Hello,

We build room air conditioners and need a small geared stepper motor to swing the air vane, 2 million a year. It runs on 5 V from our controller, which has one common supply way and four outputs that sink to ground, on a five-way ZH header of 1.5 mm pitch. The header is 25 mm from the motor. The motor may draw 200 mA.

The motor sits in a 24 mm clamp that is open over 20 mm on the header's side. The body may be 23 mm deep, and anything rigid on it may stand out 18 mm from the body's axis on that side. The vane turns on an axis parallel to the body's, 6.5 mm from it and away from the header. Its hub fits a 5 mm shaft with two flats 3 mm apart. The hub's mouth is 2.5 mm above the motor's front face and its floor 6.5 mm; we need 3 mm of grip. The motor may weigh 35 g.

We need 29.4 mN m at 100 half steps a second, and 79 degrees a second unloaded, at 900. Our software counts a 1/64 reduction and 4096 half steps a turn. One half step of error per turn is harmless, as the vane finds its stop at each start. Play at the shaft may be 3 degrees either way. The vane must stay put under the rated torque with the current off.

People push vanes by hand, sometimes sharply. The motor must survive that, and pass no more than 90 mN m, where our hub cracks. The connection must stand a 10 N pull. The air is damp, 5 to 60 °C, and nobody will service the motor in ten years.

Our aim is 0.60 US dollars each. You make small pressed and moulded goods, and we know two limits of your shop: the side punches cut no more than 35 degrees off square, and the final line loads parts from above.

Regards,
Purchasing, air conditioning

**Design reasoning**

**What the vane asks of the rotor**

The software fixes the motor's step. 4096 half steps over a 1/64 reduction leave 64 half steps, or 32 full steps, to a rotor turn. With two phases that means a rotor of 16 poles. At 900 half steps a second it turns at 900/64 × 60 = 844 rpm.

The rated 29.4 mN m is 0.46 mN m at the rotor without losses. I allow 0.91 for each mesh; over four meshes the rotor must give 0.67. Two other cases matter as much: holding with the current off, and a sharp push on the vane.

A laminated hybrid stepper would have torque to spare, but it wants a ground rotor, a very small air gap and ball bearings. At 0.60 dollars I can't pay for those. I take a claw-pole motor: two ring coils, each shut in between two rings of eight steel claws, round a ferrite magnet. The claws are bent from sheet, the bearings are plain, and an air gap of 0.25 mm (9.5 mm magnet, 10 mm bore) forgives pressed parts.

**Sixty-four to one beside a wall**

A planetary gearbox would put its output on the body's axis, and the vane is 6.5 mm off it. A worm would turn the output crosswise. So I use spur gears on parallel pins.

Three stages of 4:1 would need 36-tooth wheels on nine-tooth pinions. At module 0.3 such a wheel is 5.7 mm in radius, and the can's inner wall is only 4.7 mm from the output axis. Four stages fit: 9:32 at module 0.25, then 11:25, 11:28 and 9:28 at module 0.3. The product is 63.99, which gives 4095.6 half steps a turn. The output wheel is 4.52 mm in radius.

The first three wheels lie at three heights, with 0.45 mm between those that overlap. The output wheel, 2.95 mm wide, stands beside the first two. A level of its own would add about 3.2 mm and take the body, over the output's collar, to 23.5 mm, past the limit.

At the rated torque its teeth carry 29.4/4.2 = 7 N. With a form factor of 0.4 that is 7/(2.95 × 0.3 × 0.4) = 20 MPa at the root, modest for moulded teeth. A hand push loads them more, up to the clutch's highest slip of 73 mN m: 17.4 N, or 49 MPa. Whether warm acetal and the third gear's damp nylon bear that isn't shown; it has to be worked out before release. I use a 25 degree pressure angle and full-round roots to keep them thick.

The first gear and the output gear are acetal, which hardly swells in damp air. The second gear has a boss with a 0.48 mm wall and the third a pinion with 0.53 mm under its teeth; these are nylon, which runs more readily into thin walls. The third mesh is therefore nylon on nylon and depends on its grease.

**A vane pushed by hand**

The magnet's inertia is about 2.5 × 10⁻⁸ kg m². Seen from the shaft it grows by 64², to 1 × 10⁻⁴. A push that brings the vane to one turn a second in 10 ms then takes 65 mN m, on top of the holding torque of some 37. That is over 90, so a rigid gear train breaks the customer's hub or its own teeth.

The output gear therefore slips on its shaft. A disc spring presses it against the shaft's shoulder with about 75 N. It rubs at 2.1 mm mean radius on the shoulder and at 2.8 mm on the spring's rim: 0.15 × 75 × (2.1 + 2.8) = 55 mN m. I estimate 37 to 73 as the friction varies, and 32 at the least once the acetal has crept. The shaft is turned brass, nickel plated, and a step on it is staked under the spring until the gear slips at 55.

**The stack in one can**

The can is drawn from 0.8 mm steel. Its wall carries the flux back, and the lowest ring of claws is lanced from its floor, which saves a plate. The label covers the holes. About 20 g of the motor is sheet steel; 1.0 mm strip would add 5 g and take the mass to 36 g, over the limit.

From the floor up come a coil, two identical pole plates back to back, the second coil, the front pole plate, the gear plate, 5.4 mm for the gears, and the front plate. All plates are stamped steel, zinc plated, which suits the volume. Three small pips under each bobbin crush as the front plate seats on the can, so they take up the stack's tolerance while steel clamps on steel. The bobbins are glass-filled PBT: it stands the soldering and doesn't swell.

The controller only sinks current, so each coil has two half windings with a common tap. 400 turns of 0.09 mm wire at a mean turn of 55 mm are 22 m, or 60 ohm. Each phase draws 83 mA, two draw 167 mA, and the power is 0.83 W.

The rotor's nylon hub and pinion are moulded into the magnet and turn on a fixed stainless pin, over a bronze washer. Damp, warm nylon may grow about 0.37 mm in length, so the rotor floats 0.6 mm. The gears run on 1 mm headed pins held at both ends. The output gear's hub runs in a collar drawn up from the front plate, and the shaft's inner end is a pivot in the gear plate. Journals and teeth are greased once.

For holding without current I want flat-topped magnet poles and claws almost as wide as a pole at their roots, 1.8 against 1.87 mm, so that the poles catch on the claws' edges. Back through the gears, the rated load asks 29.4/64 × 0.91⁴ = 0.32 mN m of the rotor.

**Getting five wires out**

A socket on the motor would save the leads. But the terminal board's outer face is 13.55 mm from the axis, and a socket as deep as the 5 mm plug would reach 18.55 mm. So five leads, about 35 mm long outside the motor, go to a bought ZH plug. The board joins the two taps and sits on six headed brass pins.

A moulded nylon cover grips the board and hooks round the edges of a window in the can. The window is 12.8 mm wide because its edges then lie 34.9 degrees off square at the inner wall, just within the punches' reach. The cover's skirt is 15 mm wide and hides them. A rib against the board's outer face bears a pull on the leads.

**Assembly and service**

The coils, middle plates, board and cover are joined first and go into the can as one pack. Then come the front pole plate, washer, rotor, gear plate, gears, output and front plate, all from above. The can's rim is staked over in four places, and the motor is turned over for its label. There are no screws. The motor can't be opened again, so it is replaced whole.

**Check**

- Clamp: met. The can is 24 mm, and the cover's wings are 18.4 mm wide in the 20 mm opening.
- Depth: met, 20.3 mm of 23 over the output's collar. Connection: met, 16 mm of 18 from the axis over the cover; only the loose leads go further.
- Shop limits: met. The window's edges are 34.9 degrees off square. The rim notches beside it reach out to 47 degrees, 12 too far for the window's punch, so each is cut by a side punch of its own, turned 38 degrees towards it. Their outer ends then lie about 9 degrees off square. The final line loads everything from above.
- Shaft: met, 6.5 mm off the can's axis, with about 3.2 mm of full flat in the hub, which needs 3.
- Mass: met by estimate, 31 g of 35.
- Current: met, 167 mA, and 177 mA with the copper at 5 °C, of 200.
- Steps: met, 0.4 of a half step short per turn, where one is harmless.
- Leads: long enough, about 35 mm for the 25 mm to the header. The 10 N pull is to be tested.
- Rated torque: not met in the worst case, and otherwise to be tested. I expect 1.0 to 1.1 mN m at the rotor against 0.67 with fresh grease. Old grease could use up all of that margin, and the voltage lost in the controller's outputs also comes off it, as does the warmth of the copper. Together they miss the rated torque: the customer must tell us that voltage, and the magnet or the winding must become stronger before release.
- 79 degrees a second unloaded: the ratio gives it; that the rotor follows is to be tested.
- Play: to be tested. The tooth gaps add up to about 1 degree, and with the bearings I expect under 2 either way.
- Holding without current: to be tested. I expect 37 to 40 mN m, but only about 30 with the slickest grease. It hangs on the shape of the magnet's field; if it falls short, the magnet or the claws must change.
- Hand push: to be tested. The highest slip I expect is 73 mN m, under 90. The lowest, 32, is too close above the rated torque to rely on. This stays open: the clutch needs steadier friction faces, or a setting above 55 as far as the hub and the teeth allow.
- Damp, heat and ten years: to be tested, above all the grease and the coil's temperature.
- Price: not costed. Claws from sheet, the ring lanced from the can, plain bearings and the screwless stack serve it.

design.py (build123d, millimetres) builds the pieces and their assembly, and ends with product, the parts list, where each made piece names the folder of its shop programs. Its other words: bodies: what moves as one, the first standing still; joins: how the copies of a body hold; joints: a tree, each at 0 in the pose drawn; holds_by: the pair that keeps a setting, or hand, or load; flexible: thin and springy; couples: gears, screws, belts and cables; cables: drawn only; order: each copy with the way it comes from, and how far; show: about six seconds of the product at work; set: formed after fitting; in_place: wound, tied or threaded where it sits; yearly: how many are made in a year; spec: the ratings, loads, sizes and flows of such a product; drives: what moves each axis; tools: tool points with their payload. Part 1 of 2:

FILE: design.py
"""Geared stepper motor, 5 V, 1/64, without mounting ears."""

from math import acos, atan2, cos, degrees, dist, pi, radians, sin, sqrt, tan

from build123d import *


# Steel strip of the can and all plates
T = 0.8
BEND_R = 0.4
BEND_K = 0.38
CORNER_R = 0.4
RELIEF = 0.65  # how far a cut runs past the root of a bend

# Plays and lead-ins
PLAY = 0.1  # in notches and slots
RUN_PLAY = 0.05  # of rotor, gears and pivot in their bearings
SLIP_FIT = 0.03  # of pins and shank in the holes that locate them; 0.02 where these are plated
END_PLAY = 0.05  # under each gear
END_FLOAT = 0.2  # of each gear, under and over it together
LEAD_IN = 0.3
POINT = 0.2  # a side, over the length of the lead-in, on pins and in their bores
SINK = 0.15  # coined into the mouths of the smallest holes
DRAFT = 0.75  # degrees

# Can
CAN_R = 12
CAN_H = 19
CAN_CORNER = 1.6
WINDOW_W = 12.8  # its edges lie under the cover's skirt, within 35 degrees of square to the cam punches
WINDOW_SILL = 2.6
EAR_W = 8
NOSE_W = 10  # rim notch behind the shaft
SEAT_W = 3.6  # rim notches on both sides of the window, out of reach of its punch
SEAT_ANGLES = (38, -38)  # each is cut by a punch of its own, turned towards it
STAKE_ANGLES = (55, 133, -133, -55)
STAKE_W = 2.2
STAKE_DENT = (0.55, 0.7)  # across the wall, down the wall
STAKE_REACH = 0.6
STAKE_H = 0.3
DIMPLE_D = 3.6  # room for the rotor pin's rivet head
DIMPLE_H = 0.5
LABEL_D = 20.5
LABEL_T = 0.1

# Claw poles: four rings of eight round a rotor of 16 poles give 32 full steps a turn
CLAWS = 8
CLAW_R = 5
CLAW_H = 3.4
CLAW_ROOT = 1.8  # just under the width of a magnet pole, for the detent
CLAW_TIP = 0.8
STEP_ANGLE = 360 / (4 * CLAWS)
MIDDLE_PHASE = STEP_ANGLE / 2  # turned over, the same plate stands one step off
OUTER_PHASE = 2 * STEP_ANGLE - MIDDLE_PHASE
PLATE_R = 11.15  # close to the can's wall, which carries the flux back
PLATE_CUT = 6.5  # plates that go in after the lead cover pass its hooks here
PLATE_FLAT = 8.3  # room for the terminal blocks
PLATE_TAB_W = 9.6
PIVOT_NOTCH = 1.3  # in the front pole plate

# Bobbins and windings: two wires at a mean turn of 55 mm give 2 x 60 ohm a coil, and fill half of its window
BOBBIN_H = 4.3
BOBBIN_BORE_R = 5.95
BOBBIN_CORE_R = 6.8
BOBBIN_R = 10.9
BOBBIN_WALL = 0.8
BOBBIN_MOUTH = 0.35  # clears the bends of the claws
BOBBIN_TAPER = 0.05
BOBBIN_BEVEL = (0.5, 0.3)  # across and up; the rear flange clears the corner of the can's floor
PIP_CIRCLE_R = 9.6
PIP_ANGLES = (45, 180, -45)
PIP_D = 1
PIP_H = 0.1  # as it sits
PIP_SQUEEZE = 0.04
PEG_CIRCLE_R = 8.8
PEG_GRIP = 0.07  # press fit of pegs and studs in the plates
PEG_HOLE = 1.9
PEG_H = 1.55
PEG_ANGLES = (60, -60)
STUD_HOLE = 1.6
STUD_H = 0.85
STUD_ANGLES = (135, -135)
BLOCK_X = (8.4, 11.3)
BLOCK_W = 8.4
BLOCK_H = 2.3
WIRE_D = 0.09
TURNS = 400
WINDING_R = 10.7
TAPE_W = 2.5
TAPE_T = 0.05
TERMINAL_D = 0.8
TERMINAL_L = 5
TERMINAL_DEPTH = 2.1  # knurled over this length
TERMINAL_GRIP = 0.01  # at the core, which the filled plastic bears; the knurl's crests bite deeper
TERMINAL_PITCH = 2.6
WRAP_L = 1.2  # of bare pin between block and collar: five turns of the tap's two wires
TERMINAL_COLLAR = (1.4, 0.25)  # across and thick; the board seats on it

# Board
BOARD_T = 0.8
BOARD_W = 9.4
BOARD_SPAN = (4, 17.2)
BOARD_CORNER = 0.5
TERMINAL_HOLE = 1
LEAD_HOLE = 0.5
LEAD_HOLE_PITCH = 1.3
LEAD_Z = 16.2

# Lead cover
COVER_X = 16
COVER_W = 13
COVER_WALL = 0.9
COVER_EDGE = 0.5
SKIRT_R = 13
SKIRT_W = 15
WING_TIP = (8.4, 9.2)
WING_SPAN = (4.4, 10.5)
HOOK_R = 10.3
HOOK_TIP = (6.8, 8.4)
HOOK_Z = 13.2
RIB = (7.4, 0.55)
RIB_Z = 14.6
GRIP_W = 0.6  # ribs that hold the cover on the board's edges
GRIP_ZS = (5.5, 15.5)  # on the side walls
GRIP_YS = (-3, 3)  # on floor and roof
GRIP_RAMP = 1
GRIP_SQUEEZE = 0.04  # a side
SLOT_W = 5.6
SLOT_H = 1.1
SLOT_Z = 16.5

# Rotor: the magnet is oriented radially and saturated, so that its poles are flat-topped and catch on the claws' edges.
# Through the gears, this detent holds the rated torque without current
MAGNET_D = 9.5
MAGNET_BORE = 7
MAGNET_H = 9.6
KEYS = 4
KEY_W = 1.6
KEY_H = 0.8
KEY_R = 4.2
HUB_WALL = 0.85
ROTOR_FLOAT = (0.2, 0.4)  # under and over it; warm, damp nylon grows 0.37, and the can's floor draws the magnet down onto the washer
ROTOR_PIN_D = 1.5
ROTOR_PIN_STEP = 7.5
ROTOR_PIN_CONE = 0.5
ROTOR_COLLAR_D = 2.6
RIVET_D = 2.2
RIVET_H = 0.35
WASHER_D = 4
WASHER_T = 0.2

# Gear train: module, teeth of the pinion, teeth of the wheel, the wheel's profile shift. 63.99 : 1 in all, or 2048 full steps a turn.
# The contact ratio is 1.25 or more, and over 1.05 with all plays taken up.
MESHES = ((0.25, 9, 32, -0.3), (0.3, 11, 25, -0.3), (0.3, 11, 28, -0.3), (0.3, 9, 28, 0))
PRESSURE_ANGLE = 25  # for thick roots
PINION_SHIFT = 0.3  # modules
PINION_ADDENDUM = 0.9  # modules
WHEEL_ADDENDUM = 1.05  # modules
DEDENDUM = 1.3  # modules
BACKLASH = 0.05
GEAR_1_ANGLE = 14  # about the rotor
GEAR_3_ANGLE = 65  # about the output
WHEEL_WS = (1.1, 1.25, 1.5)  # of the first, second and third gear
WHEEL_GAP = 0.45  # between wheels that overlap: the end float, the tilt and 0.15 to spare
GEAR_1_HUB_D = 2.4
BOSS_D = 2  # the thrust ends of the first and second gear
WELL_W = 0.8  # each gate lies in a well, clear of bores and thrust faces
WELL_DEPTH = 0.25
WELL_SPANS = ((1.7, 2.9), (0.95, 2.4), (1.7, 2.9), (2.4, 3.6))  # from the axes of the three gears and the output gear
PIN_D = 1  # hard-drawn wire, held at both ends
PIN_SHORT = 0.1  # the gear pins end below the front face
PIN_COLLAR_D = 2
PIN_COLLAR_H = 0.3
PIN_SINK_D = 1.7
PINION_HOLE = 5
TAB_Y = 10.1
TAB_W = 4.2
TAB_RELIEF = 0.9
TENON_W = 2.5
TENON_H = 0.75

OUTPUT_OFFSET = 6.5
OUTPUT_ANGLE = 40
SHAFT_D = 5
SHAFT_AF = 3
SHAFT_PROUD = 6
SHAFT_CHAMFER = 0.4
FLAT_L = 4
FLAT_CHAMFER = 0.3
SHANK_D = 2.6  # of the bores in gear and spring
SHOULDER_Z = 5.9
NECK_D = 2.1
PIVOT_HOLE = 1.1
PIVOT_L = 1.05
OUTPUT_HUB_TOP = 7.25
HUB_PLAY = 0.06  # in the collar, with room for the plating and for 40 K of warmth

# Slip clutch: a disc spring, staked and keyed on the shaft, presses the output gear against the shaft's shoulder with 75 N.
# It slips at 55 mN m, above the rated torque and below what the teeth bear
DISC_D = 5.6
DISC_T = 0.25
DISC_CONE = 0.2  # free
DISC_SQUEEZE = 0.12
DISC_KEYS = 3
DISC_KEY = (1.5, 0.5)  # out to this radius, wide
DISC_RECESS = (5.7, 0.7)  # across, deep
LIP_D = 3.2
LIP_H = 0.25

# Front plate
COLLAR_BORE = 6.8
COLLAR_H = 1.2
TONGUE_W = 9.6
TONGUE_X = 14.5
POCKET = (3, 0.8, 0.2)  # coined beside each stake: long, wide, deep
POCKET_R = 10  # the pockets stop short of the plate's edge

# Plug: JST ZH, five ways at 1.5 mm pitch
WAYS = 5
PLUG_PITCH = 1.5
PLUG_W = 9
PLUG_L = 5
PLUG_T = 3.4
PLUG_BODY = (7.8, 2.8)  # along the row, across it
PLUG_FLANGE = 0.7
PLUG_WALL = 0.5
PLUG_CHAMFER = 0.15
PLUG_PIN_HOLE = 0.6
PLUG_WINDOW = (3.4, 4.1)
PLUG_LANCE = 1.6
PLUG_SLIT = 0.2
CONTACT = (3.9, 1.7, 1.1)
CONTACT_T = 0.15
CONTACT_BARB = 0.3
PLUG_XY = (42.3, 0.5)
PLUG_LEAN = (12, -28, -9)

# The leads as they leave the cover (black, blue, red, yellow, brown): colour, way in the plug, and the points of their bow
LEAD_D = 0.9
LEADS = (
    ("#18181a", 1, ((18.7, -2.1, 14.5), (21.1, -2.1, 9.2), (25, -2.3, 3.7), (32, -2, 1))),
    ("#1f3f86", 4, ((18.8, -1, 14.7), (21.2, -1, 9.4), (25, -1, 4), (32, -0.7, 1.1), (40, 0.6, 0.6))),
    ("#e0301e", 0, ((19.4, -0.1, 15.3), (21.8, -2.2, 11.1), (25.8, -3.2, 5.7), (33, -1.6, 3))),
    ("#e8c010", 2, ((19, 1, 14.6), (21.1, 0.7, 9.4), (25, 0.3, 3.9), (32, 0.3, 1.6))),
    ("#8a4a28", 3, ((19.2, 2.1, 15), (21.6, 2, 9.7), (25, 1.6, 3.7), (32, 1.4, 1.1))),
)

# Ratings: 29.4 mN m at the shaft takes 0.67 mN m at the rotor with fresh grease (friction 0.12), and all of its 1.1 at 0.28
RATED_NM = 0.0294
PEAK_NM = 0.034  # an estimate
HALF_STEPS_A_SECOND = 900  # without load; the rated torque holds at 100
RATIO = 1
for _, driving, driven, _ in MESHES:
    RATIO *= driven / driving

# Heights above the floor
CAN_Z = LABEL_T
TOP_Z = CAN_Z + CAN_H
FRONT_PLATE_Z = TOP_Z - T
COVER_Z = CAN_Z + WINDOW_SILL
COVER_SEAT_Z = FRONT_PLATE_Z - PLAY
COVER_ROOF_Z = FRONT_PLATE_Z - T
REAR_BOBBIN_Z = CAN_Z + T + PIP_H
MIDDLE_Z = REAR_BOBBIN_Z + BOBBIN_H + T
FRONT_BOBBIN_Z = MIDDLE_Z + T + PIP_H
BOBBIN_ZS = (REAR_BOBBIN_Z, FRONT_BOBBIN_Z)
GEAR_PLATE_Z = FRONT_BOBBIN_Z + BOBBIN_H + T
GEAR_FLOOR_Z = GEAR_PLATE_Z + T
GEAR_Z = GEAR_FLOOR_Z + PIN_COLLAR_H + END_PLAY
SHAFT_Z = GEAR_FLOOR_Z + END_PLAY
ROTOR_PIN_Z = CAN_Z + T + DIMPLE_H
WASHER_Z = ROTOR_PIN_Z + PIN_COLLAR_H
MAGNET_Z = MIDDLE_Z - MAGNET_H / 2

# Sizes that follow from the others
CLAW_FLAT = pi / 2 * (BEND_R + BEND_K * T) + CLAW_H - BEND_R  # a claw's length before it is bent
THROAT_W = WINDOW_W - 2 * PLAY  # of the lead cover, in the window
WINDING_H = BOBBIN_H - 2 * (BOBBIN_WALL + BOBBIN_TAPER)
TERMINAL_Z = BOBBIN_H - BOBBIN_WALL + BLOCK_H / 2
TERMINAL_YS = (-TERMINAL_PITCH, 0, TERMINAL_PITCH)
BOARD_X = BLOCK_X[1] + WRAP_L + TERMINAL_COLLAR[1]
ROW = [k - (WAYS - 1) / 2 for k in range(WAYS)]
LEAD_HOLE_YS = [k * LEAD_HOLE_PITCH for k in ROW]
PLUG_WAYS = [-k * PLUG_PITCH for k in ROW]
ROTOR_FOOT = WASHER_Z + WASHER_T + ROTOR_FLOAT[0] - MAGNET_Z
ROTOR_BORE_STEP = ROTOR_PIN_Z + ROTOR_PIN_STEP + ROTOR_PIN_CONE - MAGNET_Z
ROTOR_H = FRONT_PLATE_Z - ROTOR_FLOAT[1] - MAGNET_Z
SHAFT_L = TOP_Z + SHAFT_PROUD - SHAFT_Z
TAB_H = FRONT_PLATE_Z - GEAR_PLATE_Z
GEAR_BORE = PIN_D + RUN_PLAY
GEAR_H = FRONT_PLATE_Z - GEAR_FLOOR_Z - PIN_COLLAR_H - END_FLOAT
GEAR_2_WHEEL_Z = WHEEL_WS[2] + WHEEL_GAP
GEAR_1_WHEEL_Z = GEAR_2_WHEEL_Z + WHEEL_WS[1] + WHEEL_GAP
OUTPUT_WHEEL_SPAN = (GEAR_Z + GEAR_2_WHEEL_Z - SHAFT_Z, GEAR_Z + GEAR_H - SHAFT_Z)
DISC_SEAT_Z = OUTPUT_WHEEL_SPAN[0] + DISC_RECESS[1]
DISC_Z = DISC_SEAT_Z + DISC_SQUEEZE - DISC_CONE - DISC_T
PIVOT_D = PIVOT_HOLE - RUN_PLAY

BASE = (Align.CENTER, Align.CENTER, Align.MIN)
ALONG_X = (Align.MIN, Align.CENTER, Align.CENTER)
OUTWARD = (Align.MIN, Align.CENTER)
NEAR = 0.01  # for picking edges and corners


def polar(r, angle, centre=(0, 0)):
    return (centre[0] + r * cos(radians(angle)), centre[1] + r * sin(radians(angle)))


def heading(a, b):
    return degrees(atan2(b[1] - a[1], b[0] - a[0]))


# The five axes, from the centre distances of the four meshes
CENTRES = [module * ((pinion + wheel) / 2 + PINION_SHIFT + shift) for module, pinion, wheel, shift in MESHES]
ROTOR_XY = (0, 0)
OUTPUT_XY = (-OUTPUT_OFFSET, 0)
GEAR_1_XY = polar(CENTRES[0], GEAR_1_ANGLE)
GEAR_3_XY = polar(CENTRES[3], GEAR_3_ANGLE, OUTPUT_XY)
SPAN = dist(GEAR_1_XY, GEAR_3_XY)
SWING = degrees(acos((CENTRES[1] ** 2 + SPAN**2 - CENTRES[2] ** 2) / (2 * CENTRES[1] * SPAN)))
GEAR_2_XY = polar(CENTRES[1], heading(GEAR_1_XY, GEAR_3_XY) - SWING, GEAR_1_XY)
GEAR_XYS = (GEAR_1_XY, GEAR_2_XY, GEAR_3_XY)
AXES = (ROTOR_XY, *GEAR_XYS, OUTPUT_XY)
PEG_XYS = [polar(PEG_CIRCLE_R, a) for a in PEG_ANGLES]
STUD_XYS = [polar(PEG_CIRCLE_R, a) for a in STUD_ANGLES]
TENON_XYS = [(0, side * (TAB_Y + T / 2)) for side in (1, -1)]


def turn_of(axis):
    """How far the gear on this axis is turned, so that its pinion meshes with the next wheel."""
    if axis == len(MESHES):
        return OUTPUT_ANGLE
    _, pinion, wheel, _ = MESHES[axis]
    line = heading(AXES[axis + 1], AXES[axis])
    return (line + 180 + 180 / pinion - (turn_of(axis + 1) - line) * wheel / pinion) % 360


# Shared features


def spun(profile):
    """A profile of (r, z) corners, revolved about z."""
    with BuildPart() as piece:
        with BuildSketch(Plane.XZ):
            Polygon(profile)
        revolve(axis=Axis.Z)
    return piece.part


def pointed_tail(hole, volume):
    """The corners (r, z) of a pin's tail below z = 0. It slips into the hole, and has the volume that staking spreads."""
    r = (hole - SLIP_FIT) / 2
    tip = r - POINT
    length = volume / (pi * r**2) + LEAD_IN * (1 - (r**2 + r * tip + tip**2) / (3 * r**2))
    return [(0, -length), (tip, -length), (r, LEAD_IN - length), (r, 0)]


def square_bend(root, width, outward):
    """The bend of a tab on +x that leaves the sheet at x = root."""
    with BuildPart() as bend:
        with BuildSketch(Plane.XZ):
            with Locations((root, T + BEND_R)):
                Circle(T + BEND_R)
                Circle(BEND_R, mode=Mode.SUBTRACT)
                Rectangle(2 * T, 2 * T, align=(Align.MIN if outward else Align.MAX, Align.MAX), mode=Mode.INTERSECT)
        extrude(amount=width / 2, both=True)
    return bend.part


def involute_gear(module, teeth, shift, addendum):
    """The outline of a spur gear with one tooth on +x. Each root is one arc, tangent to both flanks at their feet."""
    alpha = radians(PRESSURE_ANGLE)
    pitch_r, pitch = module * teeth / 2, 360 / teeth
    base_r, tip_r = pitch_r * cos(alpha), pitch_r + module * (shift + addendum)
    root_r = pitch_r + module * (shift - DEDENDUM)
    thickness = module * (pi / 2 + 2 * shift * tan(alpha)) - BACKLASH / 2

    def roll(r):
        return acos(min(base_r / r, 1))

    def half(r):
        return degrees(thickness / (2 * pitch_r) + tan(alpha) - alpha - tan(roll(r)) + roll(r))

    foot_r = root_r
    for _ in range(20):
        gap = radians(pitch / 2 - half(foot_r))
        foot_r = root_r * cos(roll(foot_r) + gap) / (cos(roll(foot_r)) - sin(gap))
    radii = [foot_r + (tip_r - foot_r) * f for f in (0, 0.15, 0.4, 0.7, 1)]
    with BuildSketch() as gear:
        with BuildLine():
            for a in [k * pitch for k in range(teeth)]:
                for side in (-1, 1):
                    Spline([polar(r, a + side * half(r)) for r in radii])
                ThreePointArc(polar(tip_r, a - half(tip_r)), polar(tip_r, a), polar(tip_r, a + half(tip_r)))
                ThreePointArc(polar(foot_r, a + half(foot_r)), polar(root_r, a + pitch / 2), polar(foot_r, a + pitch - half(foot_r)))
        make_face()
    return gear.sketch


def pinion_of(mesh):
    module, pinion, _, _ = MESHES[mesh]
    return involute_gear(module, pinion, PINION_SHIFT, PINION_ADDENDUM)


def wheel_of(mesh):
    module, _, wheel, shift = MESHES[mesh]
    return involute_gear(module, wheel, shift, WHEEL_ADDENDUM)


def claw(root):
    """One tapered claw pole on +x, bent up from the sheet at x = root."""
    with BuildPart() as pole:
        add(square_bend(root, CLAW_ROOT, outward=root < CLAW_R))
        with BuildSketch(Plane.YZ.offset(CLAW_R)):
            Polygon((-CLAW_ROOT / 2, T + BEND_R), (CLAW_ROOT / 2, T + BEND_R), (CLAW_TIP / 2, T + CLAW_H), (-CLAW_TIP / 2, T + CLAW_H))
        extrude(amount=T)
    return pole.part


# Can and label


def cup_section():
    """Half the section of the drawn cup, with the dimple in its floor."""
    top, foot = DIMPLE_D / 2, DIMPLE_D / 2 + DIMPLE_H
    lean = T * tan(radians(45 / 2))
    outside = [(0, DIMPLE_H), (top - lean, DIMPLE_H), (foot - lean, 0), (CAN_R, 0), (CAN_R, CAN_H)]
    inside = [(CAN_R - T, CAN_H), (CAN_R - T, T), (foot, T), (top, T + DIMPLE_H), (0, T + DIMPLE_H)]
    with BuildSketch(Plane.XZ) as section:
        Polygon(outside + inside)
        fillet(section.vertices().sort_by_distance((CAN_R, 0))[0], CAN_CORNER)
        fillet(section.vertices().sort_by_distance((CAN_R - T, T))[0], CAN_CORNER - T)
    return section.sketch


def window_outline(width):
    """The side window as (y, z), open at the rim."""
    with BuildSketch() as window:
        with Locations((0, WINDOW_SILL)):
            Rectangle(width, CAN_H, align=(Align.CENTER, Align.MIN))
        fillet(window.vertices().group_by(Axis.Y)[0], COVER_EDGE)
    return window.sketch


def lance_outline():
    """The opening that a claw on +x leaves in the can's floor."""
    root = CLAW_R - BEND_R
    side = [(root, CLAW_ROOT / 2), (CLAW_R + T, CLAW_ROOT / 2), (root + CLAW_FLAT, CLAW_TIP / 2)]
    return [(x, -y) for x, y in side] + side[::-1]


def make_can(staked=True):
    with BuildPart() as can:
        revolve(cup_section(), Axis.Z)
        chamfer(can.edges().group_by(Axis.Z)[-1].sort_by(SortBy.RADIUS)[0], LEAD_IN)
        extrude(Plane.YZ * window_outline(WINDOW_W), 2 * CAN_R, dir=(1, 0, 0), mode=Mode.SUBTRACT)
        # The front plate's five lugs seat on the floors of the rim's notches
        with BuildSketch(Plane.XY.offset(CAN_H - T)):
            Rectangle(EAR_W, 3 * CAN_R)
            Rectangle(2 * CAN_R, NOSE_W, align=OUTWARD, rotation=180)
            for angle in SEAT_ANGLES:
                Rectangle(2 * CAN_R, SEAT_W, align=OUTWARD, rotation=angle)
        extrude(amount=T, mode=Mode.SUBTRACT)
        # The lowest ring of claws is lanced from the floor, under the label
        with BuildSketch():
            with PolarLocations(0, CLAWS, OUTER_PHASE):
                Polygon(lance_outline())
            with Locations(STUD_XYS):
                Circle(STUD_HOLE / 2)
            Circle(ROTOR_PIN_D / 2)
        extrude(amount=T + DIMPLE_H, mode=Mode.SUBTRACT)
        pole = claw(CLAW_R - BEND_R)
        with PolarLocations(0, CLAWS, OUTER_PHASE):
            add(pole)
        # Four stakes push the rim over the front plate
        inner, crest = CAN_R - T, CAN_R - STAKE_DENT[0]
        lip = [(inner, CAN_H + STAKE_H), (inner - STAKE_REACH, CAN_H + STAKE_H / 2), (inner - STAKE_REACH, CAN_H), (inner, CAN_H)]
        root = [(inner, CAN_H - LEAD_IN), (inner + T / 2, CAN_H - LEAD_IN), (inner + T / 2, CAN_H), (crest, CAN_H)]
        for angle in STAKE_ANGLES if staked else ():
            radial = Plane.XZ.rotated((0, 0, angle))
            with BuildSketch(radial):
                Polygon(lip + root)
            extrude(amount=STAKE_W / 2, both=True)
            with BuildSketch(radial):
                Polygon((CAN_R, CAN_H - STAKE_DENT[1]), (CAN_R, CAN_H), (crest, CAN_H))
            extrude(amount=STAKE_W / 2, both=True, mode=Mode.SUBTRACT)
    return can.part


def make_label():
    with BuildPart() as label:
        Cylinder(LABEL_D / 2, LABEL_T, align=BASE)
    return label.part


# Stator


def middle_outline():
    with BuildSketch() as outline:
        Circle(PLATE_R)
        with Locations((PLATE_FLAT, 0)):
            Rectangle(CAN_R, 2 * CAN_R, align=OUTWARD, mode=Mode.SUBTRACT)
        fillet(outline.vertices().group_by(Axis.X)[-1], CORNER_R)
    return outline.sketch


def tabbed_disc():
    """A disc that fits the can and passes the lead cover's hooks."""
    with BuildSketch() as disc:
        Circle(PLATE_R)
        with Locations((PLATE_CUT, 0)):
            Rectangle(CAN_R, 2 * CAN_R, align=OUTWARD, mode=Mode.SUBTRACT)
        Rectangle(PLATE_FLAT, PLATE_TAB_W, align=OUTWARD)
        fillet([v for v in disc.vertices() if v.X > PLATE_CUT - NEAR], CORNER_R)
    return disc.sketch


def pole_opening(phase):
    """The bore of a pole plate, with a relief between each two claws."""
    root, half = CLAW_R + T + BEND_R, CLAW_ROOT / 2
    corners = [(root + RELIEF, -half), (root, -half), (root, half), (root + RELIEF, half)]
    with BuildSketch() as opening:
        Polygon([Vector(c).rotate(Axis.Z, phase + k * 360 / CLAWS) for k in range(CLAWS) for c in corners])
        fillet([v for v in opening.vertices() if Vector(v).length > root + RELIEF], CORNER_R)
    return opening.sketch


def pole_plate(outline, phase):
    with BuildPart() as plate:
        extrude(outline, T)
        extrude(pole_opening(phase), T, mode=Mode.SUBTRACT)
        with Locations(PEG_XYS):
            Hole(PEG_HOLE / 2)
        with Locations(STUD_XYS):
            Hole(STUD_HOLE / 2)
        pole = claw(CLAW_R + T + BEND_R)
        with PolarLocations(0, CLAWS, phase):
            add(pole)
    return plate.part


def make_middle_pole_plate():
    return pole_plate(middle_outline(), MIDDLE_PHASE)


def make_front_pole_plate():
    with BuildPart() as plate:
        add(pole_plate(tabbed_disc(), OUTER_PHASE))
        with Locations(OUTPUT_XY):
            Hole(PIVOT_NOTCH / 2)
    return plate.part


def make_bobbin():
    """Glass-filled PBT, which neither swells nor creeps in the stack, and stands the soldering of the wraps."""
    mouth_r = BOBBIN_BORE_R + BOBBIN_MOUTH
    flange = [(mouth_r, 0), (BOBBIN_R, 0), (BOBBIN_R, BOBBIN_WALL), (BOBBIN_CORE_R, BOBBIN_WALL + BOBBIN_TAPER)]
    bore = [(BOBBIN_BORE_R, BOBBIN_H - BOBBIN_MOUTH), (BOBBIN_BORE_R + BOBBIN_TAPER, BOBBIN_MOUTH)]
    bevelled = [flange[0], (BOBBIN_R - BOBBIN_BEVEL[0], 0), (BOBBIN_R, BOBBIN_BEVEL[1]), *flange[2:]]
    with BuildPart() as bobbin:
        with BuildSketch(Plane.XZ):
            Polygon(bevelled + [(r, BOBBIN_H - z) for r, z in flange[::-1]] + bore)
        revolve(axis=Axis.Z)
        # Terminal block for start, centre tap and finish
        with Locations((BLOCK_X[0], 0, TERMINAL_Z)):
            Box(BLOCK_X[1] - BLOCK_X[0], BLOCK_W, BLOCK_H, align=ALONG_X)
        with Locations(Plane.YZ.offset(BLOCK_X[1])):
            with Locations([(y, TERMINAL_Z) for y in TERMINAL_YS]):
                CounterSinkHole((TERMINAL_D - TERMINAL_GRIP) / 2, TERMINAL_D / 2 + SINK, TERMINAL_DEPTH, counter_sink_angle=60)
        # Pegs are pressed into the two plates above, studs into the sheet below
        with Locations([(*xy, BOBBIN_H) for xy in PEG_XYS]):
            Cylinder((PEG_HOLE + PEG_GRIP) / 2, PEG_H, align=BASE)
        with Locations([(*xy, -STUD_H) for xy in STUD_XYS]):
            Cylinder((STUD_HOLE + PEG_GRIP) / 2, STUD_H, align=BASE)
        chamfer([e for e in bobbin.edges().filter_by(GeomType.CIRCLE) if abs(e.center().Z - BOBBIN_H - PEG_H) < NEAR or e.center().Z < NEAR - STUD_H], LEAD_IN)
        # Three pips spring the flange and crush, and so take up the stack's tolerance as the front plate seats on the can
        with Locations([(*polar(PIP_CIRCLE_R, a), -PIP_H - PIP_SQUEEZE) for a in PIP_ANGLES]):
            Cone(PIP_D / 4, PIP_D / 2, PIP_H + PIP_SQUEEZE, align=BASE)
    return bobbin.part


def coil_ring(inner_r, outer_r, height):
    with BuildPart() as ring:
        with BuildSketch(Plane.XY.offset(BOBBIN_H / 2)):
            Circle(outer_r)
            Circle(inner_r, mode=Mode.SUBTRACT)
        extrude(amount=height / 2, both=True)
    return ring.part


def make_winding():
    return coil_ring(BOBBIN_CORE_R, WINDING_R, WINDING_H)


def make_coil_tape():
    return coil_ring(WINDING_R, WINDING_R + TAPE_T, TAPE_W)


def terminal_pin_profile():
    """The end in the bobbin, the length for the wrap, the collar and the end in the board."""
    r, low, collar_r = TERMINAL_D / 2, TERMINAL_DEPTH + WRAP_L, TERMINAL_COLLAR[0] / 2
    collar = [(r, low), (collar_r, low), (collar_r, low + TERMINAL_COLLAR[1]), (r, low + TERMINAL_COLLAR[1])]
    return [(0, 0), (r - POINT, 0), (r, LEAD_IN), *collar, (r, TERMINAL_L - LEAD_IN), (r - POINT, TERMINAL_L), (0, TERMINAL_L)]


def make_terminal_pin():
    return spun(terminal_pin_profile())


def make_board():
    """Its x is the motor's y, and its y the height above the floor."""
    with BuildPart() as board:
        with BuildSketch():
            with Locations((0, sum(BOARD_SPAN) / 2)):
                RectangleRounded(BOARD_W, BOARD_SPAN[1] - BOARD_SPAN[0], BOARD_CORNER)
        extrude(amount=BOARD_T)
        with Locations([(y, z + TERMINAL_Z) for y in TERMINAL_YS for z in BOBBIN_ZS]):
            Hole(TERMINAL_HOLE / 2)
        with Locations([(y, LEAD_Z) for y in LEAD_HOLE_YS]):
            Hole(LEAD_HOLE / 2)
    return board.part


# Rotor


def rotor_pin_profile(riveted):
    """Tail, collar, the rotor's lower journal and its upper one."""
    r, thin, top = ROTOR_PIN_D / 2, PIN_D / 2, TOP_Z - ROTOR_PIN_Z
    head = [(0, -T - RIVET_H), (RIVET_D / 2, -T - RIVET_H), (RIVET_D / 2, -T), (r, -T), (r, 0)]
    foot = head if riveted else pointed_tail(ROTOR_PIN_D, pi * (r**2 * T + RIVET_D**2 / 4 * RIVET_H))
    collar = [(ROTOR_COLLAR_D / 2, 0), (ROTOR_COLLAR_D / 2, PIN_COLLAR_H), (r, PIN_COLLAR_H)]
    return [*foot, *collar, (r, ROTOR_PIN_STEP), (thin, ROTOR_PIN_STEP + ROTOR_PIN_CONE), (thin, top - LEAD_IN), (thin - POINT, top), (0, top)]


def make_rotor_pin(riveted=True):
    return spun(rotor_pin_profile(riveted))


def make_thrust_washer():
    with BuildPart() as washer:
        Cylinder(WASHER_D / 2, WASHER_T, align=BASE)
        Hole((ROTOR_PIN_D + PLAY) / 2)
    return washer.part


def rotor_keys():
    """Notches in both ends of the magnet, which the moulded hub fills."""
    with BuildPart() as keys:
        with Locations((0, 0, 0), (0, 0, MAGNET_H - KEY_H)):
            with PolarLocations(KEY_R / 2, KEYS):
                Box(KEY_R, KEY_W, KEY_H, align=BASE)
    return keys.part


def make_rotor_magnet():
    with BuildPart() as magnet:
        Cylinder(MAGNET_D / 2, MAGNET_H, align=BASE)
        Hole(MAGNET_BORE / 2)
        add(rotor_keys(), mode=Mode.SUBTRACT)
    return magnet.part


def rotor_hollow():
    """The hub's stepped bore, and the ring that cores it out from behind."""
    low, high, web = (ROTOR_PIN_D + RUN_PLAY) / 2, GEAR_BORE / 2, MAGNET_H - HUB_WALL
    sleeve, lean = MAGNET_BORE / 2 - HUB_WALL, MAGNET_H * tan(radians(DRAFT))
    ring = [(0, 0), (sleeve + lean, 0), (sleeve, web), (low + HUB_WALL, web), (low + HUB_WALL - lean, ROTOR_FOOT)]
    bore = [(low + POINT, ROTOR_FOOT), (low, ROTOR_FOOT + LEAD_IN), (low, ROTOR_BORE_STEP), (high, ROTOR_BORE_STEP + ROTOR_PIN_CONE), (high, ROTOR_H), (0, ROTOR_H)]
    return spun(ring + bore)


def make_rotor_hub():
    """Its origin is the magnet's."""
    with BuildPart() as hub:
        Cylinder(MAGNET_BORE / 2, MAGNET_H, align=BASE)
        add(rotor_keys())
        extrude(Plane.XY.offset(MAGNET_H) * pinion_of(0), ROTOR_H - MAGNET_H)
        add(rotor_hollow(), mode=Mode.SUBTRACT)
    return hub.part


# Gearbox: journals and teeth get 50 mg of plastic-safe PAO grease with PTFE, NLGI 1, for life; it isn't drawn


def gear_plate_outline():
    """The flat part of the gear plate, out to the roots of its two tabs."""
    root = TAB_Y - BEND_R
    with BuildSketch() as outline:
        add(tabbed_disc())
        with Locations((0, CAN_R), (0, -CAN_R)):
            Rectangle(TAB_W + 2 * TAB_RELIEF, 2 * (CAN_R - root + RELIEF), mode=Mode.SUBTRACT)
        Rectangle(TAB_W, 2 * root)
    return outline.sketch


def tab_outline(start, shoulder):
    """A spacer tab with its tenon, as (across, along) from start."""
    tip = shoulder + TENON_H
    side = [(TAB_W / 2, start), (TAB_W / 2, shoulder), (TENON_W / 2, shoulder), (TENON_W / 2, tip - LEAD_IN), (TENON_W / 2 - LEAD_IN, tip)]
    return side + [(-x, y) for x, y in side[::-1]]


def make_gear_plate():
    with BuildPart() as tab:
        add(square_bend(TAB_Y - BEND_R, TAB_W, outward=True))
        with BuildSketch(Plane.YZ.offset(TAB_Y)):
            Polygon(tab_outline(T + BEND_R, TAB_H))
        extrude(amount=T)
    with BuildPart() as plate:
        extrude(gear_plate_outline(), T)
        # The bobbins' pips hold the shoulders of two tabs against the front plate
        with PolarLocations(0, 2, 90):
            add(tab.part)
        Hole(PINION_HOLE / 2)
        # The mouth of the pivot's hole clears the fillet under the shaft's thrust shoulder
        with Locations((*OUTPUT_XY, T)):
            CounterSinkHole(PIVOT_HOLE / 2, PIVOT_HOLE / 2 + SINK, T, counter_sink_angle=90)
        with Locations(PEG_XYS):
            Hole(PEG_HOLE / 2)
        # The pins are staked flush from below
        with Locations([Location((*xy, 0), (180, 0, 0)) for xy in GEAR_XYS]):
            CounterSinkHole(PIN_D / 2, PIN_SINK_D / 2, T, counter_sink_angle=90)
    return plate.part


def gear_pin_profile(staked):
    """Tail, the collar on which the gear rides, and the journal."""
    r, sink, top = PIN_D / 2, (PIN_SINK_D - PIN_D) / 2, TOP_Z - PIN_SHORT - GEAR_FLOOR_Z
    head = [(0, -T), (PIN_SINK_D / 2, -T), (r, sink - T), (r, 0)]
    foot = head if staked else pointed_tail(PIN_D, pi * (r**2 * T + sink**2 * (r + sink / 3)))
    collar = [(PIN_COLLAR_D / 2, 0), (PIN_COLLAR_D / 2, PIN_COLLAR_H), (r, PIN_COLLAR_H)]
    return [*foot, *collar, (r, top - LEAD_IN), (r - POINT, top), (0, top)]


def make_gear_pin(staked=True):
    return spun(gear_pin_profile(staked))


def gear_bore():
    """A gear's bore, with a lead-in at the end that meets the pin."""
    r = GEAR_BORE / 2
    return spun([(0, 0), (r + POINT, 0), (r, LEAD_IN), (r, GEAR_H), (0, GEAR_H)])


def gate_well(gear, face):
    """The well for a gate's stub, on +x in the end face at this height."""
    start, end = WELL_SPANS[gear]
    with BuildPart() as well:
        with BuildSketch(Plane.XY.offset(face)):
            with Locations(((start + end) / 2, 0)):
                RectangleRounded(end - start, WELL_W, WELL_DEPTH)
        extrude(amount=WELL_DEPTH, both=True)
    return well.part


def make_first_gear():
    hub, top = GEAR_2_WHEEL_Z - END_FLOAT, GEAR_1_WHEEL_Z + WHEEL_WS[0]
    with BuildPart() as gear:
        Cylinder(GEAR_1_HUB_D / 2, hub, align=BASE)
        extrude(Plane.XY.offset(hub) * pinion_of(1), GEAR_1_WHEEL_Z - hub)
        extrude(Plane.XY.offset(GEAR_1_WHEEL_Z) * wheel_of(0), WHEEL_WS[0])
        with Locations((0, 0, top)):
            Cylinder(BOSS_D / 2, GEAR_H - top, align=BASE)
        add([gear_bore(), gate_well(0, top)], mode=Mode.SUBTRACT)
    return gear.part


def make_second_gear():
    top = GEAR_2_WHEEL_Z + WHEEL_WS[1]
    with BuildPart() as gear:
        extrude(pinion_of(2), GEAR_2_WHEEL_Z)
        extrude(Plane.XY.offset(GEAR_2_WHEEL_Z) * wheel_of(1), WHEEL_WS[1])
        with Locations((0, 0, top)):
            Cylinder(BOSS_D / 2, GEAR_H - top, align=BASE)
        add([gear_bore(), gate_well(1, 0)], mode=Mode.SUBTRACT)
    return gear.part


def make_third_gear():
    with BuildPart() as gear:
        extrude(wheel_of(2), WHEEL_WS[2])
        extrude(Plane.XY.offset(WHEEL_WS[2]) * pinion_of(3), GEAR_H - WHEEL_WS[2])
        add([gear_bore(), gate_well(2, 0)], mode=Mode.SUBTRACT)
    return gear.part


def disc_bore():
    """The clutch spring's hole, with notches that the shaft's stake fills."""
    with BuildSketch() as bore:
        Circle(SHANK_D / 2)
        with PolarLocations(0, DISC_KEYS):
            Rectangle(*DISC_KEY, align=OUTWARD)
    return bore.sketch


def disc_section():
    return [(SHANK_D / 2, 0), (DISC_D / 2, DISC_CONE), (DISC_D / 2, DISC_CONE + DISC_T), (SHANK_D / 2, DISC_T)]


def make_clutch_spring():
    """It is drawn free, so its rim stands in the gear by the squeeze."""
    with BuildPart() as disc:
        add(spun(disc_section()))
        extrude(disc_bore(), DISC_CONE + DISC_T, mode=Mode.SUBTRACT)
    return disc.part


def shank_foot():
    """Where the shank begins before its end is staked into a lip."""
    shank, spread = (SHANK_D - SLIP_FIT) ** 2, LIP_D**2
    return DISC_Z - LIP_H * (spread - NECK_D**2) / (shank - NECK_D**2)


def make_output_shaft(staked=True):
    shank_r, foot = (SHANK_D - SLIP_FIT) / 2, DISC_Z - LIP_H if staked else shank_foot()
    pivot = [(0, -PIVOT_L), (PIVOT_D / 2 - POINT, -PIVOT_L), (PIVOT_D / 2, LEAD_IN - PIVOT_L), (PIVOT_D / 2, 0)]
    shank = [(NECK_D / 2, 0), (NECK_D / 2, foot), (shank_r, foot), (shank_r, SHOULDER_Z)]
    end = [(SHAFT_D / 2, SHOULDER_Z), (SHAFT_D / 2, SHAFT_L - SHAFT_CHAMFER), (SHAFT_D / 2 - SHAFT_CHAMFER, SHAFT_L), (0, SHAFT_L)]
    flat = [(SHAFT_D, SHAFT_L - FLAT_L), (SHAFT_D, SHAFT_L), (SHAFT_AF / 2 - FLAT_CHAMFER, SHAFT_L), (SHAFT_AF / 2, SHAFT_L - FLAT_CHAMFER), (SHAFT_AF / 2, SHAFT_L - FLAT_L)]
    with BuildPart() as shaft:
        with BuildSketch(Plane.XZ):
            Polygon(pivot + shank + end)
        revolve(axis=Axis.Z)
        with BuildSketch(Plane.YZ):
            Polygon(flat)
            mirror(about=Plane.YZ)
        extrude(amount=SHAFT_D, both=True, mode=Mode.SUBTRACT)
        # The stake spreads a lip under the clutch spring, and fills its bore and notches
        if staked:
            with Locations((0, 0, foot)):
                Cylinder(LIP_D / 2, LIP_H, align=BASE)
            extrude(Plane.XY.offset(DISC_Z) * disc_bore(), DISC_T)
    return shaft.part


def make_output_gear():
    """Its hub runs in the front plate's collar, and it slips on the shaft. Its origin is the shaft's."""
    low, high = OUTPUT_WHEEL_SPAN
    r, recess_r, sleeve_r = SHANK_D / 2, DISC_RECESS[0] / 2, (SHAFT_D + SLIP_FIT) / 2
    recess = [(0, low), (recess_r, low), (recess_r, DISC_SEAT_Z), (r, DISC_SEAT_Z)]
    sleeve = [(r, SHOULDER_Z - LEAD_IN), (r + LEAD_IN, SHOULDER_Z), (sleeve_r, SHOULDER_Z), (sleeve_r, OUTPUT_HUB_TOP), (0, OUTPUT_HUB_TOP)]
    with BuildPart() as gear:
        extrude(Plane.XY.offset(low) * wheel_of(3), high - low)
        with Locations((0, 0, high)):
            Cylinder((COLLAR_BORE - HUB_PLAY) / 2, OUTPUT_HUB_TOP - high, align=BASE)
        chamfer(gear.edges().group_by(Axis.Z)[-1], LEAD_IN)
        add([spun(recess + sleeve), gate_well(3, low)], mode=Mode.SUBTRACT)
    return gear.part


def front_outline():
    """A disc inside the rim, with lugs that lie in its notches and a tongue over the lead cover."""
    with BuildSketch() as outline:
        Rectangle(EAR_W - 2 * PLAY, 3 * CAN_R)
        Rectangle(2 * CAN_R, NOSE_W - 2 * PLAY, align=OUTWARD, rotation=180)
        Rectangle(2 * CAN_R, WINDOW_W, align=OUTWARD)
        for angle in SEAT_ANGLES:
            Rectangle(2 * CAN_R, SEAT_W - 2 * PLAY, align=OUTWARD, rotation=angle)
        Circle(CAN_R, mode=Mode.INTERSECT)
        Circle(PLATE_R)
        Rectangle(TONGUE_X, TONGUE_W, align=OUTWARD)
        fillet([v for v in outline.vertices() if Vector(v).length > CAN_R - NEAR and abs(v.Y) > NEAR], CORNER_R)
    return outline.sketch


def make_front_plate():
    bore_r, collar_r = COLLAR_BORE / 2, (COLLAR_BORE + T) / 2
    with BuildPart() as plate:
        extrude(front_outline(), T)
        # Drawn collar for the output
        with Locations((*OUTPUT_XY, T)):
            Cylinder(collar_r, COLLAR_H, align=BASE)
            Hole(bore_r)
        for radius in (collar_r, bore_r):
            fillet(plate.edges().filter_by(GeomType.CIRCLE).filter_by(lambda e: abs(e.radius - radius) < NEAR).sort_by(Axis.Z)[0], BEND_R)
        # Holes for the tips of the four pins, slots for the gear plate's tenons
        with Locations([Location((*xy, 0), (180, 0, 0)) for xy in (ROTOR_XY, *GEAR_XYS)]):
            CounterSinkHole((PIN_D + SLIP_FIT) / 2, PIN_D / 2 + SINK, T, counter_sink_angle=90)
        with Locations(TENON_XYS):
            Box(TENON_W + PLAY, T + PLAY, T, align=BASE, mode=Mode.SUBTRACT)
        # Coined pockets clear the noses of the staking tool
        with BuildSketch(Plane.XY.offset(T)):
            with Locations([Location(polar(POCKET_R, a), a + 90) for a in STAKE_ANGLES]):
                Rectangle(*POCKET[:2])
        extrude(amount=-POCKET[2], mode=Mode.SUBTRACT)
    return plate.part


# Lead cover


def cover_wedge(width, low, high, end):
    """A block with round corners from the hooks' tips to x = end, drafted for the cover's mould."""
    with BuildPart() as wedge:
        with BuildSketch(Plane.YZ.offset(HOOK_TIP[0])):
            with Locations((0, (low + high) / 2)):
                RectangleRounded(width, high - low, COVER_EDGE)
        extrude(amount=end - HOOK_TIP[0], taper=DRAFT)
    return wedge.part


def cover_envelope():
    return cover_wedge(SKIRT_W, COVER_Z, TOP_Z, COVER_X)


def cover_pocket():
    return cover_wedge(COVER_W - 2 * COVER_WALL, COVER_Z + COVER_WALL, COVER_ROOF_Z, COVER_X - COVER_WALL)


def cover_seat():
    """The recess in which the front plate and its tongue lie."""
    with BuildPart() as seat:
        with BuildSketch(Plane.XY.offset(COVER_SEAT_Z)):
            Circle(CAN_R + PLAY)
            Rectangle(TONGUE_X + PLAY, TONGUE_W + 2 * PLAY, align=OUTWARD)
        extrude(amount=2 * T)
    return seat.part


def clasp(inner_r, outer_r, tip):
    """Two strips that follow the can's wall from the skirt's edges to the corner tip."""
    with BuildSketch() as strips:
        Circle(outer_r)
        Circle(inner_r, mode=Mode.SUBTRACT)
        with Locations((tip[0], 0)):
            Rectangle(CAN_R, 2 * tip[1], align=OUTWARD, mode=Mode.INTERSECT)
        fillet([v for v in strips.vertices() if abs(Vector(v).length - outer_r) < NEAR and abs(v.Y) > NEAR], COVER_EDGE)
        Rectangle(3 * CAN_R, SKIRT_W - 2 * COVER_EDGE, mode=Mode.SUBTRACT)
    return strips.sketch


def wall_room():
    """The room for the can's wall on both sides of the cover's throat, with lead-ins under the skirt and the hooks."""
    inner, outer, low = CAN_R - T - PLAY, CAN_R + PLAY, COVER_Z - PLAY
    outside = [(0, low), (outer + LEAD_IN + PLAY, low), (outer, COVER_Z + LEAD_IN), (outer, TOP_Z)]
    inside = [(inner, TOP_Z), (inner, HOOK_Z + LEAD_IN), (inner - LEAD_IN, HOOK_Z), (0, HOOK_Z)]
    with BuildPart() as room:
        add(spun(outside + inside))
        extrude(Plane.YZ * Pos(0, CAN_Z) * window_outline(THROAT_W), COVER_X, dir=(1, 0, 0), mode=Mode.SUBTRACT)
    return room.part


def wing_lead_in():
    r, z = CAN_R + PLAY, WING_SPAN[0]
    with BuildPart() as bevel:
        add(spun([(r - PLAY, z - PLAY), (r + LEAD_IN + PLAY, z - PLAY), (r - PLAY, z + LEAD_IN + PLAY)]))
        Box(3 * CAN_R, SKIRT_W, TOP_Z, align=BASE, mode=Mode.SUBTRACT)
    return bevel.part


def board_grips():
    """Eight ribs in the pocket. Their ramps lead the board in, and they grip its edges."""
    start, end = BOARD_X - GRIP_RAMP, COVER_X - COVER_WALL
    low, high, half = BOARD_SPAN[0] + GRIP_SQUEEZE, BOARD_SPAN[1] - GRIP_SQUEEZE, BOARD_W / 2 - GRIP_SQUEEZE

    def rib(edge, way):
        wall = edge + way * (COVER_W - BOARD_W - COVER_WALL) / 2
        return [(start, wall), (start, edge + way * LEAD_IN), (BOARD_X, edge), (end, edge), (end, wall)]

    with BuildPart() as ribs:
        with BuildSketch(*[Plane.XY.offset(z) for z in GRIP_ZS]):
            Polygon(rib(half, 1))
            Polygon(rib(-half, -1))
        extrude(amount=GRIP_W / 2, both=True)
        with BuildSketch(*[Plane.XZ.offset(y) for y in GRIP_YS]):
            Polygon(rib(high, 1))
            Polygon(rib(low, -1))
        extrude(amount=GRIP_W / 2, both=True)
    return ribs.part


def make_lead_cover():
    """It is drawn where it sits on the motor."""
    half, lean = COVER_W / 2, (COVER_X - HOOK_R) * tan(radians(DRAFT))
    with BuildPart() as cover:
        # The box, and the skirt that covers the can's window
        with BuildSketch() as plan:
            Circle(SKIRT_R)
            Polygon((HOOK_R, -half), (COVER_X, lean - half), (COVER_X, half - lean), (HOOK_R, half))
            fillet([v for v in plan.vertices() if 0 < v.X < COVER_X - NEAR], COVER_EDGE)
            Circle(HOOK_R, mode=Mode.SUBTRACT)
        extrude(amount=TOP_Z)
        add(cover_envelope(), mode=Mode.INTERSECT)
        ends = cover.faces().filter_by(GeomType.PLANE).sort_by(Axis.Z)
        outer = [e for end in (ends[0], ends[-1]) for e in end.edges() if dist(tuple(e.center())[:2], ROTOR_XY) > SKIRT_R - NEAR]
        fillet(outer + cover.faces().sort_by(Axis.X)[-1].edges().sort_by(SortBy.LENGTH)[-2:], COVER_EDGE)
        Cylinder(CAN_R - T, HOOK_Z, align=BASE, mode=Mode.SUBTRACT)
        # Skirt and wings lie on the outside of the can's wall, hooks on its inside
        extrude(Plane.XY.offset(WING_SPAN[0]) * clasp(CAN_R + PLAY, SKIRT_R, WING_TIP), WING_SPAN[1] - WING_SPAN[0])
        extrude(Plane.XY.offset(HOOK_Z) * clasp(HOOK_R, CAN_R - T - PLAY, HOOK_TIP), COVER_SEAT_Z - HOOK_Z)
        add([wall_room(), wing_lead_in()], mode=Mode.SUBTRACT)
        add([cover_pocket() - board_grips(), cover_seat()], mode=Mode.SUBTRACT)
        # A rib just below the leads is the board's stop, and bears it when they are pulled
        with BuildSketch(Plane.YZ.offset(COVER_X - COVER_WALL)):
            with Locations((0, RIB_Z)):
                Rectangle(*RIB)
        extrude(amount=BOARD_X + BOARD_T - COVER_X + COVER_WALL)
        # Slot for the leads
        with BuildSketch(Plane.YZ.offset(COVER_X)):
            with Locations((0, SLOT_Z)):
                RectangleRounded(SLOT_W, SLOT_H, CORNER_R)
        extrude(amount=-COVER_WALL, mode=Mode.SUBTRACT)
    return cover.part

# Plug and leads


def make_plug_housing():
    """The leads enter at x = 0, the row of ways runs along z, and the lances lie on -y."""
    width, thick = PLUG_BODY
    _, high, wide = CONTACT
    with BuildPart() as housing:
        Box(PLUG_L, thick, width, align=ALONG_X)
        chamfer(housing.faces().sort_by(Axis.X)[-1].edges(), PLUG_CHAMFER)
        with Locations((0, (PLUG_T - thick) / 2, 0)):
            Box(PLUG_FLANGE, PLUG_T, PLUG_W, align=ALONG_X)
        # Polarising ribs
        with Locations([(0, PLUG_T / 2, side * (width / 2 - PLUG_WALL)) for side in (-1, 1)]):
            Box(PLUG_WINDOW[1], PLUG_T - thick, PLUG_WALL, align=ALONG_X)
        # Each way: the contact's room, the pin's hole, the barb's window and the slit beside the lance
        with Locations([(0, 0, z) for z in PLUG_WAYS]):
            Box(PLUG_L - PLUG_WALL, high, wide, align=ALONG_X, mode=Mode.SUBTRACT)
            with Locations((0, PLUG_PIN_HOLE / 2, 0)):
                Box(PLUG_L, PLUG_PIN_HOLE, PLUG_PIN_HOLE, align=ALONG_X, mode=Mode.SUBTRACT)
            with Locations((PLUG_WINDOW[0], -thick / 2, 0)):
                Box(PLUG_WINDOW[1] - PLUG_WINDOW[0], thick - high, wide, align=ALONG_X, mode=Mode.SUBTRACT)
            with Locations((PLUG_LANCE, -thick / 2, (wide - PLUG_SLIT) / 2)):
                Box(PLUG_WINDOW[0] - PLUG_LANCE, thick - high, PLUG_SLIT, align=ALONG_X, mode=Mode.SUBTRACT)
    return housing.part


def make_plug_contact():
    """Its origin is the way's mouth."""
    length, high, wide = CONTACT
    with BuildPart() as contact:
        with BuildSketch(Plane.YZ.offset(PLUG_L - PLUG_WALL - length)):
            Rectangle(high, wide)
            with Locations((CONTACT_T, 0)):
                Rectangle(high, wide - 2 * CONTACT_T, mode=Mode.SUBTRACT)
        extrude(amount=length)
        with BuildSketch():
            Polygon((PLUG_WINDOW[0], -high / 2), (PLUG_WINDOW[0], -high / 2 - CONTACT_BARB), (PLUG_WINDOW[1], -high / 2))
        extrude(amount=wide / 2 - CONTACT_T, both=True)
    return contact.part


def plug_place():
    roll, pitch, yaw = PLUG_LEAN
    lean = Rot(Z=yaw) * Rot(Y=pitch) * Rot(X=roll)
    return Pos(*PLUG_XY, -(lean * make_plug_housing()).bounding_box().min.Z) * lean


PLUG = plug_place()
UP, DOWN, OUT = [0, 0, 1], [0, 0, -1], [1, 0, 0]


def lead(k):
    """From its hole in the board, through the cover's slot, to its contact."""
    colour, way, bow = LEADS[k]
    ahead = list(Plane(PLUG).x_dir)
    hole = [BOARD_X + BOARD_T, LEAD_HOLE_YS[k], LEAD_Z]
    inner, slot = ([x, ROW[k] * (SLOT_W - SLOT_H) / (WAYS - 1), SLOT_Z] for x in (COVER_X - COVER_WALL, COVER_X))
    mouth, crimp = (list((PLUG * Pos(x, 0, PLUG_WAYS[way])).position) for x in (-LEAD_D, PLUG_LANCE))
    route = [slot, *bow, mouth]
    bowed = [(list(here), list((Vector(after) - Vector(before)).normalized())) for before, here, after in zip(route, route[1:], route[2:])]
    through = [(hole, OUT), (inner, OUT), (slot, OUT), *bowed, (mouth, ahead), (crimp, ahead)]
    return {"d": LEAD_D, "finish": f"{colour} plastic", "through": [["stator", *point] for point in through]}


def coil_end(z, y):
    """From the winding, under the terminal block, to a pin. It is wrapped and soldered there, and the tap is two wires"""
    under, gap = z + (BOBBIN_H + WINDING_H) / 2 - WIRE_D, BLOCK_X[1] + WRAP_L / 2
    through = [([sqrt(WINDING_R**2 - y**2), y, under], OUT), ([2 * BLOCK_X[1] - gap, y, under], OUT), ([gap, y, z + TERMINAL_Z - TERMINAL_D / 2], UP)]
    return {"d": WIRE_D, "finish": "copper", "through": [["stator", *point] for point in through]}


if __name__ == "__main__":
    bobbin, winding, tape, terminal = make_bobbin(), make_winding(), make_coil_tape(), make_terminal_pin()
    middle_plate, gear_pin, contact = make_middle_pole_plate(), make_gear_pin(), make_plug_contact()
    assembly = Compound(children=[
        Location((0, 0, CAN_Z)) * make_can(),  # Can-1
        Location((0, 0, 0)) * make_label(),  # Label-1
        Location((0, 0, ROTOR_PIN_Z)) * make_rotor_pin(),  # Rotor pin-1
        *[Location((0, 0, z)) * bobbin for z in BOBBIN_ZS],  # Bobbin
        *[Location((0, 0, z)) * winding for z in BOBBIN_ZS],  # Winding
        *[Location((0, 0, z)) * tape for z in BOBBIN_ZS],  # Coil tape
        *[Location((BLOCK_X[1] - TERMINAL_DEPTH, y, z + TERMINAL_Z), (0, 90, 0)) * terminal for z in BOBBIN_ZS for y in TERMINAL_YS],  # Terminal pin
        *[Location((0, 0, MIDDLE_Z), (flip, 0, 0)) * middle_plate for flip in (180, 0)],  # Middle pole plate
        Location((0, 0, GEAR_PLATE_Z), (180, 0, 0)) * make_front_pole_plate(),  # Front pole plate-1
        Location(Plane.YZ.offset(BOARD_X)) * make_board(),  # Board-1
        Location((0, 0, 0)) * make_lead_cover(),  # Lead cover-1
        Location((0, 0, WASHER_Z)) * make_thrust_washer(),  # Thrust washer-1
        Location((0, 0, MAGNET_Z), (0, 0, turn_of(0))) * make_rotor_magnet(),  # Rotor magnet-1
        Location((0, 0, MAGNET_Z), (0, 0, turn_of(0))) * make_rotor_hub(),  # Rotor hub-1
        Location((0, 0, GEAR_PLATE_Z)) * make_gear_plate(),  # Gear plate-1
        *[Location((*xy, GEAR_FLOOR_Z)) * gear_pin for xy in GEAR_XYS],  # Gear pin
        Location((*GEAR_1_XY, GEAR_Z), (0, 0, turn_of(1))) * make_first_gear(),  # First gear-1
        Location((*GEAR_2_XY, GEAR_Z), (0, 0, turn_of(2))) * make_second_gear(),  # Second gear-1
        Location((*GEAR_3_XY, GEAR_Z), (0, 0, turn_of(3))) * make_third_gear(),  # Third gear-1
        Location((*OUTPUT_XY, SHAFT_Z), (0, 0, OUTPUT_ANGLE)) * make_output_shaft(),  # Output shaft-1
        Location((*OUTPUT_XY, SHAFT_Z), (0, 0, OUTPUT_ANGLE)) * make_output_gear(),  # Output gear-1
        Location((*OUTPUT_XY, SHAFT_Z + DISC_Z), (0, 0, OUTPUT_ANGLE)) * make_clutch_spring(),  # Clutch spring-1
        Location((0, 0, FRONT_PLATE_Z)) * make_front_plate(),  # Front plate-1
        PLUG * make_plug_housing(),  # Plug housing-1
        *[PLUG * Location((0, 0, z)) * contact for z in PLUG_WAYS],  # Plug contact
    ])

TRAIN = ("rotor", "first gear", "second gear", "third gear", "output")
TOOTHED = ("Rotor hub-1", "First gear-1", "Second gear-1", "Third gear-1", "Output gear-1")
TERMINALS = [f"Terminal pin-{k + 1}" for k in range(6)]
GEAR_PINS = [f"Gear pin-{k + 1}" for k in range(3)]
CONTACTS = [f"Plug contact-{k + 1}" for k in range(WAYS)]
STEEL = {"material": "steel DC01", "finish": "zinc steel"}
STAINLESS = {"material": "stainless steel 304", "finish": "stainless steel"}
NYLON = {"material": "PA6", "finish": "#eeeadc plastic"}  # for the thin pinions and boss, which acetal doesn't fill
ACETAL = {"material": "acetal (POM)", "finish": "white plastic"}

product = {
    "name": "Geared stepper motor",
    "yearly": 2000000,
    "pieces": {
        "Can": {"folder": "can", **STEEL, "set": True},
        "Label": {"folder": "label", "material": "PET", "finish": "white plastic"},
        "Rotor pin": {"folder": "rotor_pin", **STAINLESS, "set": True},
        "Bobbin": {"folder": "bobbin", "material": "PBT-GF30", "finish": "#e6cfa0 plastic"},
        "Winding": {"bought": f"enamelled copper wire {WIRE_D} mm, stator winding of 2 x {TURNS} turns, 2 x 60 ohm, 5 V", "material": "copper", "finish": "copper", "grams": 2.6},
        "Coil tape": {"bought": "polyester insulating tape 2.5 x 0.05", "material": "PET", "finish": "clear", "grams": 0.02},
        "Terminal pin": {"folder": "terminal_pin", "material": "brass C260", "finish": "tin"},
        "Middle pole plate": {"folder": "middle_pole_plate", **STEEL},
        "Front pole plate": {"folder": "front_pole_plate", **STEEL},
        "Board": {"folder": "board", "material": "FR4", "finish": "green plastic"},
        "Lead cover": {"folder": "lead_cover", "material": "PA6", "finish": "#f4f4ec plastic"},
        "Thrust washer": {"folder": "thrust_washer", "material": "phosphor bronze", "finish": "bronze"},
        "Rotor magnet": {"bought": "radially oriented sintered ferrite Y30 ring magnet 9.5 x 7 x 9.6, 16 poles, flat-topped, 0.16 T", "material": "ferrite", "finish": "#35353a paint", "grams": 1.45},
        "Rotor hub": {"folder": "rotor_hub", **NYLON},
        "Gear plate": {"folder": "gear_plate", **STEEL},
        "Gear pin": {"folder": "gear_pin", **STAINLESS, "set": True},
        "First gear": {"folder": "first_gear", **ACETAL},
        "Second gear": {"folder": "second_gear", **NYLON},
        "Third gear": {"folder": "third_gear", **NYLON},
        "Output shaft": {"folder": "output_shaft", "material": "brass C260", "finish": "nickel", "set": True},
        "Output gear": {"folder": "output_gear", "material": "acetal (POM)", "finish": "#c9cdcb plastic"},
        "Clutch spring": {"folder": "clutch_spring", "material": "spring steel", "finish": "blackened steel", "flexible": True},  # C67S, dished soft and then hardened
        "Front plate": {"folder": "front_plate", **STEEL},
        "Plug housing": {"bought": "JST ZHR-5 plug housing, 5 ways, 1.5 mm pitch, 1 A 50 V", "material": "PA6", "finish": "white plastic", "grams": 0.08},
        "Plug contact": {"bought": "JST SZH-002T-P0.5 crimp contact, 1 A", "material": "phosphor bronze", "finish": "tin", "grams": 0.02},
    },
    "bodies": {
        "stator": ["Can-1"],
        "rotor": ["Rotor hub-1", "Rotor magnet-1"],
        "first gear": ["First gear-1"],
        "second gear": ["Second gear-1"],
        "third gear": ["Third gear-1"],
        "output": ["Output gear-1"],
        "shaft": ["Output shaft-1", "Clutch spring-1"],
    },
    "joins": [
        ["Label-1", "Can-1", "glue"],
        ["Rotor pin-1", "Can-1", "stake"],
        ["Can-1", "Front plate-1", "stake"],
        *[[f"Winding-{k}", f"Bobbin-{k}", "linked"] for k in (1, 2)],
        *[[f"Coil tape-{k}", f"Winding-{k}", "glue"] for k in (1, 2)],
        *[[pin, f"Bobbin-{k // 3 + 1}", "press"] for k, pin in enumerate(TERMINALS)],
        *[[pin, "Board-1", "solder"] for pin in TERMINALS],
        *[["Bobbin-1", plate, "press"] for plate in ("Can-1", "Middle pole plate-1", "Middle pole plate-2")],
        *[["Bobbin-2", plate, "press"] for plate in ("Middle pole plate-2", "Front pole plate-1", "Gear plate-1")],
        ["Lead cover-1", "Board-1", "press"],
        *[[pin, "Gear plate-1", "stake"] for pin in GEAR_PINS],
        *[[name, "Plug housing-1", "snap"] for name in CONTACTS],
        ["Rotor hub-1", "Rotor magnet-1", "overmould"],
        ["Output shaft-1", "Clutch spring-1", "stake"],
    ],
